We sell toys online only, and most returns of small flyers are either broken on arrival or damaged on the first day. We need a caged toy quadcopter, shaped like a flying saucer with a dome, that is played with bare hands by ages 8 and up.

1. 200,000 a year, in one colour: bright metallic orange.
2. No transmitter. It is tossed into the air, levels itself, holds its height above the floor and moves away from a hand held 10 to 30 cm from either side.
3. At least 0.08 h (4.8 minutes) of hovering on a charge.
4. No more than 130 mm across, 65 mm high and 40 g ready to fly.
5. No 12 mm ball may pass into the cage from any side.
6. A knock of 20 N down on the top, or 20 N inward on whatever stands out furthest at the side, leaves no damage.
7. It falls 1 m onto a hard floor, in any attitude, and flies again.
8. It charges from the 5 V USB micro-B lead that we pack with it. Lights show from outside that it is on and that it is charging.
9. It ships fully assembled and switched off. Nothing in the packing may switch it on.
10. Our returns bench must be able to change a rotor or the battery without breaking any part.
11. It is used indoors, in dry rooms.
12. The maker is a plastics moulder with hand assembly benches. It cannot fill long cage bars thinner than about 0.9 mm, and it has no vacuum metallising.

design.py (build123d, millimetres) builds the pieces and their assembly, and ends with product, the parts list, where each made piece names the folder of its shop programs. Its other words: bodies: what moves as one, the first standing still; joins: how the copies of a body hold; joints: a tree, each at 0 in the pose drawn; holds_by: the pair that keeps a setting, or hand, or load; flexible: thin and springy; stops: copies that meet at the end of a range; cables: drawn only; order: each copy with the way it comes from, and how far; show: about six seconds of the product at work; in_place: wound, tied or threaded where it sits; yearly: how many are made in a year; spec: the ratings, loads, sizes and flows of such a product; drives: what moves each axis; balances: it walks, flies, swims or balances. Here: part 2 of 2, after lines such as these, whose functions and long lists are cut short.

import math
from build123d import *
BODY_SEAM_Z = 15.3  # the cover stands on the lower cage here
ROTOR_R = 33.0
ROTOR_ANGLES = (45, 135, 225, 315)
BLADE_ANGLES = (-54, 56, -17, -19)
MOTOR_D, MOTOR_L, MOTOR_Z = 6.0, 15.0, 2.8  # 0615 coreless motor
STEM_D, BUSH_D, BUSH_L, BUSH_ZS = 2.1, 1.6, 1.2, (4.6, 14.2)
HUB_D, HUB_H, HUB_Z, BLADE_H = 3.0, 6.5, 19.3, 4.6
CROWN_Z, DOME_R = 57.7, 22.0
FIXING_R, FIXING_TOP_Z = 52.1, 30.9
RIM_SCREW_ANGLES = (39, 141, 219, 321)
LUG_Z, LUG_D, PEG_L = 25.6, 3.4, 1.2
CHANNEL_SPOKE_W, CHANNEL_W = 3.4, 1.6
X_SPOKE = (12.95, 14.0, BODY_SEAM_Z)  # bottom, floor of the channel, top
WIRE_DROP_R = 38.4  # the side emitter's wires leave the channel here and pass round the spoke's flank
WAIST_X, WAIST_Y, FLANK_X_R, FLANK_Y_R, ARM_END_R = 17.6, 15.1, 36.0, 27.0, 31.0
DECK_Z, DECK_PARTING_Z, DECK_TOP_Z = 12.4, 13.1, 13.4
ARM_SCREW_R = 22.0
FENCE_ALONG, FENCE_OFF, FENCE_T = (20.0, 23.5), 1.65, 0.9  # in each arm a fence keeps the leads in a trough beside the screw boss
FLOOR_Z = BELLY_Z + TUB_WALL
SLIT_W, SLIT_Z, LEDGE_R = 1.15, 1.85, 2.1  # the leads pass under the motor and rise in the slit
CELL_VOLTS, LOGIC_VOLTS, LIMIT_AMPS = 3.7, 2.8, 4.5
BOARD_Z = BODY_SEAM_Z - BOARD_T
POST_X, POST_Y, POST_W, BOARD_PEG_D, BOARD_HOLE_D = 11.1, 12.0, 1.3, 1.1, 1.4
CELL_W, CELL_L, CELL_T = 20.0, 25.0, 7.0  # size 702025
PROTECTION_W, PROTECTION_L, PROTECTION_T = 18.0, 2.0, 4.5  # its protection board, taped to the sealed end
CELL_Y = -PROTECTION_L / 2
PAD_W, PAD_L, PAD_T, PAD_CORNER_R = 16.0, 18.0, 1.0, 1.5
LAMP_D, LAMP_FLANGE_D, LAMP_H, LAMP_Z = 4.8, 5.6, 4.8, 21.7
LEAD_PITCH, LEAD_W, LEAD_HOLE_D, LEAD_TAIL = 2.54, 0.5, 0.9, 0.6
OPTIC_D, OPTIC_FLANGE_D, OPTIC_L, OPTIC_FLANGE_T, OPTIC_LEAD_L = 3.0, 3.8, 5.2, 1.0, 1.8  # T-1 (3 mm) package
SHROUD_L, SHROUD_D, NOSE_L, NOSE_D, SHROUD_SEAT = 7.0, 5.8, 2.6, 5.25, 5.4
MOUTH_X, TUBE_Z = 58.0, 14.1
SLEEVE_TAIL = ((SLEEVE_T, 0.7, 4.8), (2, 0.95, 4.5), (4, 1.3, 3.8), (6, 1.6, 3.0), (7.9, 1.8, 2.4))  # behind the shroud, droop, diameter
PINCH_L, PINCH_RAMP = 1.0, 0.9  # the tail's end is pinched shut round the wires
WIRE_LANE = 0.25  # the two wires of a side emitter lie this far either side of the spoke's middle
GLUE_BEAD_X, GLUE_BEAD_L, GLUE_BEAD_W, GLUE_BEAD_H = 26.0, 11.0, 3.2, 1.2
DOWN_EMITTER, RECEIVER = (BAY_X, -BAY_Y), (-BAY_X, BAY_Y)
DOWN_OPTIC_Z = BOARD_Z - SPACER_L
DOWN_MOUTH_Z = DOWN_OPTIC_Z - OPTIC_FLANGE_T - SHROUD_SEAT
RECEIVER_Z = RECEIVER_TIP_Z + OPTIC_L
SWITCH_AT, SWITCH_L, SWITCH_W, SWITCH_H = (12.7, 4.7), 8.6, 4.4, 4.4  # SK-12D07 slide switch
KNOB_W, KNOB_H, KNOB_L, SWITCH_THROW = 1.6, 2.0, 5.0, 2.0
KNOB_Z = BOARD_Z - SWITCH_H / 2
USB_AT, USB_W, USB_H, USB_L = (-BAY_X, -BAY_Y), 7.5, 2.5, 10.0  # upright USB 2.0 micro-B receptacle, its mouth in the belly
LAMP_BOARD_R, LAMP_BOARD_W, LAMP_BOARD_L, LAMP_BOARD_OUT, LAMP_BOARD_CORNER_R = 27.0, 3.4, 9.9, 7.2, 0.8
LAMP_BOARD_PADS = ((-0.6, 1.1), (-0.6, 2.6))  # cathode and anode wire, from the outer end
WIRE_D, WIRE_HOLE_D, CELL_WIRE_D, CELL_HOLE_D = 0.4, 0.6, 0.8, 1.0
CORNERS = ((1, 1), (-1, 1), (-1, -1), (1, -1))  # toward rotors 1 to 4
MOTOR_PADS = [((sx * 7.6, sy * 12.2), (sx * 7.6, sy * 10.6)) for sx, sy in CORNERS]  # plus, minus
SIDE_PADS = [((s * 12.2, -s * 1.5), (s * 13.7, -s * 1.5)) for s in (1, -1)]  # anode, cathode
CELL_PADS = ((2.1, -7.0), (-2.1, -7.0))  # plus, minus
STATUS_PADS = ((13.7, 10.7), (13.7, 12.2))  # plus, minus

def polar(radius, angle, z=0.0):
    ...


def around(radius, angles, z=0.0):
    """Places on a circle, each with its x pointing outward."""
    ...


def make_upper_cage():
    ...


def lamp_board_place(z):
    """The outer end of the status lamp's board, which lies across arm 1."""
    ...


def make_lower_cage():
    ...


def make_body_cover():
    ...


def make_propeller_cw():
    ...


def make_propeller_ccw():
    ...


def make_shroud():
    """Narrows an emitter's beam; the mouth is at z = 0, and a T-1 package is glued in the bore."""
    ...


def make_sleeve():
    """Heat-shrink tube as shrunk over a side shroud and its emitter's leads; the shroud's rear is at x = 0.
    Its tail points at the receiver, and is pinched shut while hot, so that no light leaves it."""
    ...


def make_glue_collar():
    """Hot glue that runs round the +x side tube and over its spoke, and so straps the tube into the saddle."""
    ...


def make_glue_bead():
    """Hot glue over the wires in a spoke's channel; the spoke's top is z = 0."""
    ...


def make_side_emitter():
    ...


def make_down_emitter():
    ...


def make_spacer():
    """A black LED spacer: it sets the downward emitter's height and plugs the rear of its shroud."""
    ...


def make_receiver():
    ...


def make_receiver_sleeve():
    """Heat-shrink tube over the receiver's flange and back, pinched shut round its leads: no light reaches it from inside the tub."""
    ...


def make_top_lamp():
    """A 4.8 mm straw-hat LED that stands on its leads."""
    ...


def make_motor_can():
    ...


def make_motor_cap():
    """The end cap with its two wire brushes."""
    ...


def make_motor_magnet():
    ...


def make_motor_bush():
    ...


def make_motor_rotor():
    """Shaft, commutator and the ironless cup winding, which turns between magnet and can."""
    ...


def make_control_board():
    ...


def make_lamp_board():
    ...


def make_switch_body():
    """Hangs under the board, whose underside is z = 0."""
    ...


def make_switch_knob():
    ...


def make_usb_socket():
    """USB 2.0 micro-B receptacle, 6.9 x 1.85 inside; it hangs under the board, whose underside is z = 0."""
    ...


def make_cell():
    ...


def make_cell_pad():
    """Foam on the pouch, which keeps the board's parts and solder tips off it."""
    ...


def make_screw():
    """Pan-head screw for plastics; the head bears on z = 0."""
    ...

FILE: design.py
if __name__ == "__main__":
    can, cap, magnet, bush, rotor = make_motor_can(), make_motor_cap(), make_motor_magnet(), make_motor_bush(), make_motor_rotor()
    white, black, shroud, sleeve, emitter, screw = make_propeller_cw(), make_propeller_ccw(), make_shroud(), make_sleeve(), make_side_emitter(), make_screw()
    collar, bead = make_glue_collar(), make_glue_bead()
    motors = around(ROTOR_R, ROTOR_ANGLES, MOTOR_Z)
    hubs = [Location(polar(ROTOR_R, a, HUB_Z), blade) for a, blade in zip(ROTOR_ANGLES, BLADE_ANGLES)]
    sides = around(MOUTH_X, (0, 180), TUBE_Z)
    assembly = Compound(children=[
        Location() * make_lower_cage(),  # Lower cage-1
        Location() * make_upper_cage(),  # Upper cage-1
        Location() * make_body_cover(),  # Body cover-1
        *[place * can for place in motors],  # Motor can
        *[place * cap for place in motors],  # Motor end cap
        *[place * Pos(0, 0, BUSH_ZS[0]) * magnet for place in motors],  # Motor magnet
        *[place * Pos(0, 0, z) * bush for z in BUSH_ZS for place in motors],  # Motor bush
        *[place * rotor for place in motors],  # Motor rotor
        *[place * white for place in hubs[0::2]],  # White propeller
        *[place * black for place in hubs[1::2]],  # Black propeller
        *[place * Rot(0, -90, 0) * shroud for place in sides],  # Shroud
        Location((*DOWN_EMITTER, DOWN_MOUTH_Z)) * shroud,  # Shroud-3
        *[place * Pos(-SHROUD_L, 0, 0) * sleeve for place in sides],  # Sleeve
        *[place * Pos(-SHROUD_SEAT - OPTIC_FLANGE_T, 0, 0) * Rot(0, -90, 0) * emitter for place in sides],  # Side emitter
        Location((*DOWN_EMITTER, DOWN_OPTIC_Z)) * make_down_emitter(),  # Down emitter-1
        Location((*DOWN_EMITTER, DOWN_OPTIC_Z)) * make_spacer(),  # Emitter spacer-1
        Location((*RECEIVER, RECEIVER_Z)) * make_receiver(),  # Receiver-1
        Location((*RECEIVER, RECEIVER_Z)) * make_receiver_sleeve(),  # Receiver sleeve-1
        *[place * collar for place in around(0, (0, 180))],  # Glue collar
        *[place * bead for place in around(GLUE_BEAD_X, (0, 180), X_SPOKE[2])],  # Glue bead
        Location((0, 0, LAMP_Z)) * make_top_lamp(),  # Top lamp-1
        Location((0, 0, BOARD_Z)) * make_control_board(),  # Control board-1
        lamp_board_place(BOARD_Z) * make_lamp_board(),  # Lamp board-1
        Location((*SWITCH_AT, BOARD_Z)) * make_switch_body(),  # Switch body-1
        Location((SWITCH_AT[0], SWITCH_AT[1] - SWITCH_THROW / 2, KNOB_Z)) * make_switch_knob(),  # Switch knob-1
        Location((*USB_AT, BOARD_Z)) * make_usb_socket(),  # Charging socket-1
        Location((0, CELL_Y, FLOOR_Z)) * make_cell(),  # Cell-1
        Location((0, CELL_Y, FLOOR_Z + CELL_T)) * make_cell_pad(),  # Cell pad-1
        *[place * Rot(180, 0, 0) * screw for place in around(ARM_SCREW_R, ROTOR_ANGLES, DECK_Z)],  # Screw
        *[place * Rot(180, 0, 0) * screw for place in around(FIXING_R, RIM_SCREW_ANGLES, LUG_Z)],  # Screw
    ])

ORANGE = "#f0641c chrome"
MASK = "green plastic"  # solder mask
MOTOR = "coreless DC motor 0615, 3.7 V 1.1 A, 19000 KV, winding 1.3 ohm or less, 0.8 mm shaft"
SWITCH = "slide switch SK-12D07VG5, 50 V 0.5 A"
FOUR = (1, 2, 3, 4)
PROPELLERS = ("White propeller-1", "Black propeller-1", "White propeller-2", "Black propeller-2")


def motor_parts(k):
    return [f"Motor can-{k}", f"Motor end cap-{k}", f"Motor magnet-{k}", f"Motor bush-{k}", f"Motor bush-{k + 4}", f"Motor rotor-{k}"]


def cable(d, colour, way):
    return {"d": d, "finish": f"{colour} rubber", "through": [["airframe", list(point), list(heading)] for point, heading in way]}


def on_arm(along, across, z):
    """A point or heading given along and across arm 1."""
    x, y, _ = polar(1, ROTOR_ANGLES[0])
    return (along * x - across * y, along * y + across * x, z)


TROUGH = -(FENCE_OFF + FENCE_T)  # across arm 1, where its trough begins


def motor_lead(k, pole):
    """From the end cap, up the pod's slit, along the trough and under the board into its pad."""
    side, bend, rise = (0.25, -0.25)[pole], 1.5, ROTOR_R - 3.65
    low, high, inward, up = SLIT_Z + 0.25, DECK_TOP_Z + 0.25, on_arm(-1, 0, 0), (0, 0, 1)
    (x, y), lane = MOTOR_PADS[0][pole], TROUGH - 0.55 + side
    way = [(on_arm(ROTOR_R + 0.2, side, MOTOR_Z), on_arm(-1, 0, -0.9)), (on_arm(rise + bend, side, low), inward), (on_arm(rise, side, low + bend), up),
           (on_arm(rise, side, high - 1), up), (on_arm(rise - bend, side, high + 0.1), on_arm(-1, -0.2, 0)), (on_arm(FENCE_ALONG[1], lane, high), on_arm(-1, -0.3, 0)),
           (on_arm(FENCE_ALONG[0], lane, high), inward), ((POST_X, POST_Y - 1.5 + side, high - 0.3), (-1, 0, 0)), ((x, y, BOARD_Z + 0.1), (-0.3, 0, 1))]
    sx, sy = CORNERS[k - 1]
    colour = (("red", "blue"), ("white", "black"))[(k - 1) % 2][pole]
    return cable(WIRE_D, colour, [[(sx * x, sy * y, z) for x, y, z in pair] for pair in way])


def emitter_lead(way_out, pole):
    """From its pad through the cover's arch, along the spoke's channel, round its flank into the sleeve and onto the emitter's lead."""
    side, (x, y), out = (1, -1)[pole], SIDE_PADS[0][pole], (1, 0, 0)
    lane, floor, tail_x, tail_z = side * WIRE_LANE, X_SPOKE[1] + 0.25, MOUTH_X - SHROUD_L - SLEEVE_TAIL[-1][0], TUBE_Z - SLEEVE_TAIL[-1][1]
    drop, flank = WIRE_DROP_R + side * 0.4, -CHANNEL_SPOKE_W / 2
    way = [((x, y, BODY_SEAM_Z - 0.1), (0, 0, 1)), ((x + 1.3, y + 0.7 + side * 0.1, BODY_SEAM_Z + 1.1), (1, 0.45, 0)), ((WAIST_X + 0.5, lane, BODY_SEAM_Z), (1, 0, -0.4)),
           ((GLUE_BEAD_X - GLUE_BEAD_L / 2 + 0.5, lane, floor), out), ((GLUE_BEAD_X + GLUE_BEAD_L / 2, lane, floor), out), ((drop - 3, lane, X_SPOKE[2] + 0.3), (1, -0.1, 0.4)),
           ((drop, flank, X_SPOKE[2] + 0.7), (1, -0.8, -0.3)), ((drop + 1.2, flank - 0.8, X_SPOKE[0] + 1), (0.4, 0.2, -1)), ((tail_x, lane, tail_z), out),
           ((tail_x + PINCH_L + PINCH_RAMP, lane, tail_z), out), ((MOUTH_X - SHROUD_SEAT - OPTIC_FLANGE_T - OPTIC_LEAD_L, side * LEAD_PITCH / 2, TUBE_Z), (1, side * 0.2, 0.4))]
    return cable(WIRE_D, ("#c98a6a", "#d9c3b0")[pole], [[(way_out * x, way_out * y, z) for x, y, z in pair] for pair in way])


def lamp_lead(pole):
    """From under the lamp board through its notch, and along the trough over the motor's leads to the control board."""
    (x, y), lane, z = LAMP_BOARD_PADS[1 - pole], TROUGH - 0.8 + pole * 0.5, BOARD_Z - 0.25
    way = [(on_arm(LAMP_BOARD_R + x, y - LAMP_BOARD_OUT, BOARD_Z), on_arm(0.3 + pole / 2, 1, -0.4)), (on_arm(LAMP_BOARD_R + pole * 0.5 - 0.3, -3.4, z), on_arm(0, 1, 0)),
           (on_arm(LAMP_BOARD_R - 1.6, lane + 1.5, z), on_arm(-1, 0, 0)), (on_arm(FENCE_ALONG[1], lane, z), on_arm(-1, -0.3, 0)), (on_arm(FENCE_ALONG[0], lane, z), on_arm(-1, 0, -0.1)),
           ((*STATUS_PADS[pole], BOARD_Z + 0.1), on_arm(-1, 0.5, 0.8))]
    return cable(WIRE_D, ("red", "black")[pole], way)


def cell_lead(pole):
    """From the cell's protection board over the foam into the control board; its 30 mm let the board be laid beside the tub."""
    (x, y), end, z, back = CELL_PADS[pole], CELL_Y + CELL_L / 2, FLOOR_Z + CELL_T + PAD_T + CELL_WIRE_D / 2 + 0.05, (0, -1, 0)
    way = [((x, end + 1.4, FLOOR_Z + 0.5 + PROTECTION_T), (0, 0, 1)), ((x, end - 1.2, z), back), ((2.2 * x, 5.5, z), back), ((0.8 * x, 1, z), back), ((2 * x, -3.5, z), back),
           ((x, y, BOARD_Z + 0.2), (-0.2 * x, -0.6, 1))]
    return cable(CELL_WIRE_D, ("red", "black")[pole], way)


product = {
    "name": "Caged UFO toy quadcopter",
    "yearly": 200000,
    "pieces": {
        "Lower cage": {"folder": "lower_cage", "material": "ABS", "finish": ORANGE},
        "Upper cage": {"folder": "upper_cage", "material": "ABS", "finish": ORANGE},
        "Body cover": {"folder": "body_cover", "material": "ABS", "finish": ORANGE},
        "White propeller": {"folder": "propeller_cw", "material": "PP", "finish": "#f4e6ea plastic"},
        "Black propeller": {"folder": "propeller_ccw", "material": "PP", "finish": "black plastic"},
        "Shroud": {"folder": "shroud", "material": "ABS", "finish": "black plastic"},
        "Control board": {"folder": "control_board", "material": "FR4", "finish": MASK},
        "Lamp board": {"folder": "lamp_board", "material": "FR4", "finish": MASK},
        "Cell pad": {"folder": "cell_pad", "material": "foam", "finish": "black rubber"},
        "Motor can": {"bought": MOTOR, "material": "steel", "finish": "nickel", "grams": 0.7},
        "Motor end cap": {"bought": MOTOR, "material": "PA6", "finish": "black plastic", "grams": 0.05},
        "Motor magnet": {"bought": MOTOR, "material": "neodymium", "finish": "nickel", "grams": 0.6},
        "Motor bush": {"bought": MOTOR, "material": "sintered bronze", "finish": "bronze", "grams": 0.015},
        "Motor rotor": {"bought": MOTOR, "material": "copper", "finish": "copper", "grams": 0.35},
        "Sleeve": {"bought": "heat-shrink tube 8/2.4, 13 long", "material": "polyolefin", "finish": "black rubber", "grams": 0.09, "flexible": True},
        "Receiver sleeve": {"bought": "heat-shrink tube 4.8/1.6, 5 long", "material": "polyolefin", "finish": "black rubber", "grams": 0.03, "flexible": True},
        "Emitter spacer": {"bought": "LED spacer for T-1, 3.8 x 5, black nylon", "material": "PA6", "finish": "black plastic", "grams": 0.06},
        "Glue collar": {"bought": "polyamide hot-melt glue", "material": "polyamide hot-melt", "finish": "clear", "grams": 0.09},
        "Glue bead": {"bought": "polyamide hot-melt glue, a dab", "material": "polyamide hot-melt", "finish": "clear", "grams": 0.025},
        "Side emitter": {"bought": "infrared LED 3 mm 940 nm, 1.3 V 0.03 W, leads cut short", "material": "epoxy", "finish": "#3a4450 plastic", "grams": 0.08},
        "Down emitter": {"bought": "infrared LED 3 mm 940 nm, 1.3 V 0.04 W", "material": "epoxy", "finish": "#3a4450 plastic", "grams": 0.1},
        "Receiver": {"bought": "infrared receiver 38 kHz, 3 mm round, 2.8 V 0.002 W", "material": "epoxy", "finish": "black plastic", "grams": 0.12},
        "Top lamp": {"bought": "straw-hat LED 4.8 mm amber, 2 V 0.02 W", "material": "epoxy", "finish": "#ffeeb0 plastic", "grams": 0.2},
        "Switch body": {"bought": SWITCH, "material": "steel", "finish": "nickel", "grams": 0.3},
        "Switch knob": {"bought": SWITCH, "material": "PA6", "finish": "black plastic", "grams": 0.04},
        "Charging socket": {"bought": "USB micro-B receptacle, upright, 10 high, two pins, 5 V 1.8 A", "material": "steel", "finish": "nickel", "grams": 0.35},
        "Cell": {"bought": "LiPo pouch cell 702025, 3.7 V 200 mAh 25C, with protection board, 27 long over all, leads 30 long", "material": "aluminium", "finish": "aluminium", "grams": 5.5},
        "Screw": {"bought": "TAPPING 1.4x4", "finish": "zinc steel"},
    },
    "bodies": {
        "airframe": ["Lower cage-1"],
        **{f"rotor {k}": [f"Motor rotor-{k}", PROPELLERS[k - 1]] for k in FOUR},
        "knob": ["Switch knob-1"],
    },
    "joins": [
        *[[f"Motor can-{k}", "Lower cage-1", "press"] for k in FOUR],
        *[[PROPELLERS[k - 1], f"Motor rotor-{k}", "press"] for k in FOUR],
        *[[optic_name, f"Shroud-{k}", "glue"] for k, optic_name in enumerate(("Side emitter-1", "Side emitter-2", "Down emitter-1"), 1)],
        *[[f"Sleeve-{k}", f"Shroud-{k}", "crimp"] for k in (1, 2)],  # shrunk on with hot air
        ["Receiver sleeve-1", "Receiver-1", "crimp"],  # likewise
        *[[f"Glue collar-{k}", piece, "glue"] for k in (1, 2) for piece in (f"Sleeve-{k}", "Lower cage-1")],
        *[[f"Sleeve-{k}", "Lower cage-1", "glue"] for k in (1, 2)],
        *[[f"Glue bead-{k}", "Lower cage-1", "glue"] for k in (1, 2)],
        *[[part, "Control board-1", "solder"] for part in ("Down emitter-1", "Receiver-1", "Top lamp-1", "Switch body-1", "Charging socket-1")],
        ["Lamp board-1", "Lower cage-1", "glue"],
        ["Cell-1", "Lower cage-1", "glue"],  # double-sided tape, which peels off
        ["Cell pad-1", "Cell-1", "glue"],  # self-adhesive
    ],
    "joints": [
        *[{"name": f"rotor {k}", "type": "hinge", "on": "airframe", "moves": f"rotor {k}", "at": polar(ROTOR_R, a, HUB_Z), "axis": [0, 0, 1]} for k, a in zip(FOUR, ROTOR_ANGLES)],
        {"name": "power", "type": "slide", "on": "airframe", "moves": "knob", "at": [*SWITCH_AT, KNOB_Z], "axis": [0, 1, 0], "range": [0, SWITCH_THROW], "holds_by": ["Switch knob-1", "Switch body-1"]},
    ],
    "stops": [{"joint": "power", "at": at, "between": ["Switch knob-1", "Switch body-1"]} for at in (0, SWITCH_THROW)],
    # The motors hover at about 34,000 rpm and 0.7 A each, and reach 42,000 rpm at 1.1 A on a full cell.
    "drives": [{"joint": f"rotor {k}", "by": [f"Motor can-{k}", f"Motor rotor-{k}"], "rated": 0.0003, "peak": 0.0005, "speed": 252000, "brake": False} for k in FOUR],
    "balances": True,
    # BAT: the cell, 3.7 V 5 A, by its two leads. It feeds only the charger and the main switch Q8 (35 A), whose gate the slide switch works.
    # VSW: BAT behind Q8, 4.5 A, so the slide switch cuts the drives. It feeds the motors, each by its own pair from a 5.7 A low-side switch (Q1 to Q4),
    # and the emitters (Q5 to Q7): the side ones by a pair each, the downward one on its own legs.
    # A starting or jammed motor draws 2.8 A. The processor reads the cell's current at the shunt R16, holds it to 4.5 A by the pulse width, and stops all four on a jam.
    # +2V8: regulator U3, 0.25 A. It feeds processor, motion sensor, receiver and top lamp on the board, and the lamp board by a pair.
    # VBUS: the micro-B socket in the belly, 5 V 0.2 A, for the charger U4 only.
    "cables": [lead for pole in (0, 1) for lead in (cell_lead(pole), *(motor_lead(k, pole) for k in FOUR), emitter_lead(1, pole), emitter_lead(-1, pole), lamp_lead(pole))],
    # All leads are soldered on the bench, the cell's last, and clipped; cell, board, motors, lamp board and side tubes then go in as one harness, one after another.
    "order": [
        {"put": ["Lower cage-1"]},
        {"group": "electronics", "steps": [
            {"put": ["Control board-1"]},
            {"put": ["Top lamp-1"], "from": [0, 0, 1], "travel": 10},
            {"put": ["Switch body-1", "Switch knob-1"], "from": [0, 0, -1], "travel": 10},
            {"put": ["Charging socket-1"], "from": [0, 0, -1], "travel": 10},
            {"group": "down tube", "steps": [
                {"put": ["Shroud-3"]},
                {"put": ["Down emitter-1"], "from": [0, 0, 1], "travel": 10},
                {"put": ["Emitter spacer-1"], "from": [0, 0, 1], "travel": 10}]},
            {"put": ["@down tube"], "from": [0, 0, -1], "travel": 10},
            {"group": "eye", "steps": [
                {"put": ["Receiver-1"]},
                {"put": ["Receiver sleeve-1"], "from": [0, 0, 1], "travel": 12}]},  # it slides on wide and is shrunk and pinched afterwards
            {"put": ["@eye"], "from": [0, 0, -1], "travel": 10}]},
        *[{"group": f"side tube {k}", "steps": [
            {"put": [f"Shroud-{k}"]},
            {"put": [f"Side emitter-{k}"], "from": [-way, 0, 0], "travel": 10},
            {"put": [f"Sleeve-{k}"], "from": [-way, 0, 0], "travel": 10}]} for k, way in ((1, 1), (2, -1))],  # it slides on wide and is shrunk and pinched afterwards
        {"put": ["Cell-1"], "from": [0, 0, 1], "travel": 30},
        {"put": ["Cell pad-1"], "from": [0, 0, 1], "travel": 20},
        {"put": ["@electronics"], "from": [0, 0, 1], "travel": 30},
        *[{"put": motor_parts(k), "from": [0, 0, 1], "travel": 25} for k in FOUR],  # their leads are laid in the troughs
        {"put": ["Lamp board-1"], "from": [0, 0, 1], "travel": 15},
        *[{"put": [f"@side tube {k}"], "from": [0, 0, -1], "travel": 20} for k in (1, 2)],  # each is first passed down through the window beside its spoke
        *[{"put": [f"Glue collar-{k}"], "in_place": "poured"} for k in (1, 2)],
        {"put": ["Glue bead-1", "Glue bead-2"], "from": [0, 0, 1], "travel": 15},  # from the gun
        {"put": ["Body cover-1"], "from": [0, 0, 1], "travel": 20},
        {"put": [f"Screw-{k}" for k in FOUR], "from": [0, 0, -1], "travel": 20},
        {"put": list(PROPELLERS), "from": [0, 0, 1], "travel": 12},
        {"put": ["Upper cage-1"], "from": [0, 0, 1], "travel": 12},
        {"put": [f"Screw-{k + 4}" for k in FOUR], "from": [0, 0, -1], "travel": 32},
    ],
    "show": [
        {"move": {"power": SWITCH_THROW}, "seconds": 0.4},
        {"move": {"power": 0}, "seconds": 0.4},
        {"light": True, "seconds": 0.5},
        {"move": {f"rotor {k}": (-1) ** k * 3600 for k in FOUR}, "seconds": 5, "steady": True},
    ],
    "spec": {"grams": 28, "size": [116, 110, 58], "volts": CELL_VOLTS, "watts": 8, "run_hours": 0.08,
             "loads": [{"on": "Upper cage-1", "newtons": 20, "way": [0, 0, -1], "at": [0, 0, CROWN_Z]},
                       {"on": "Shroud-1", "newtons": 20, "way": [-1, 0, 0], "at": [MOUTH_X, 0, TUBE_Z]}]},
}
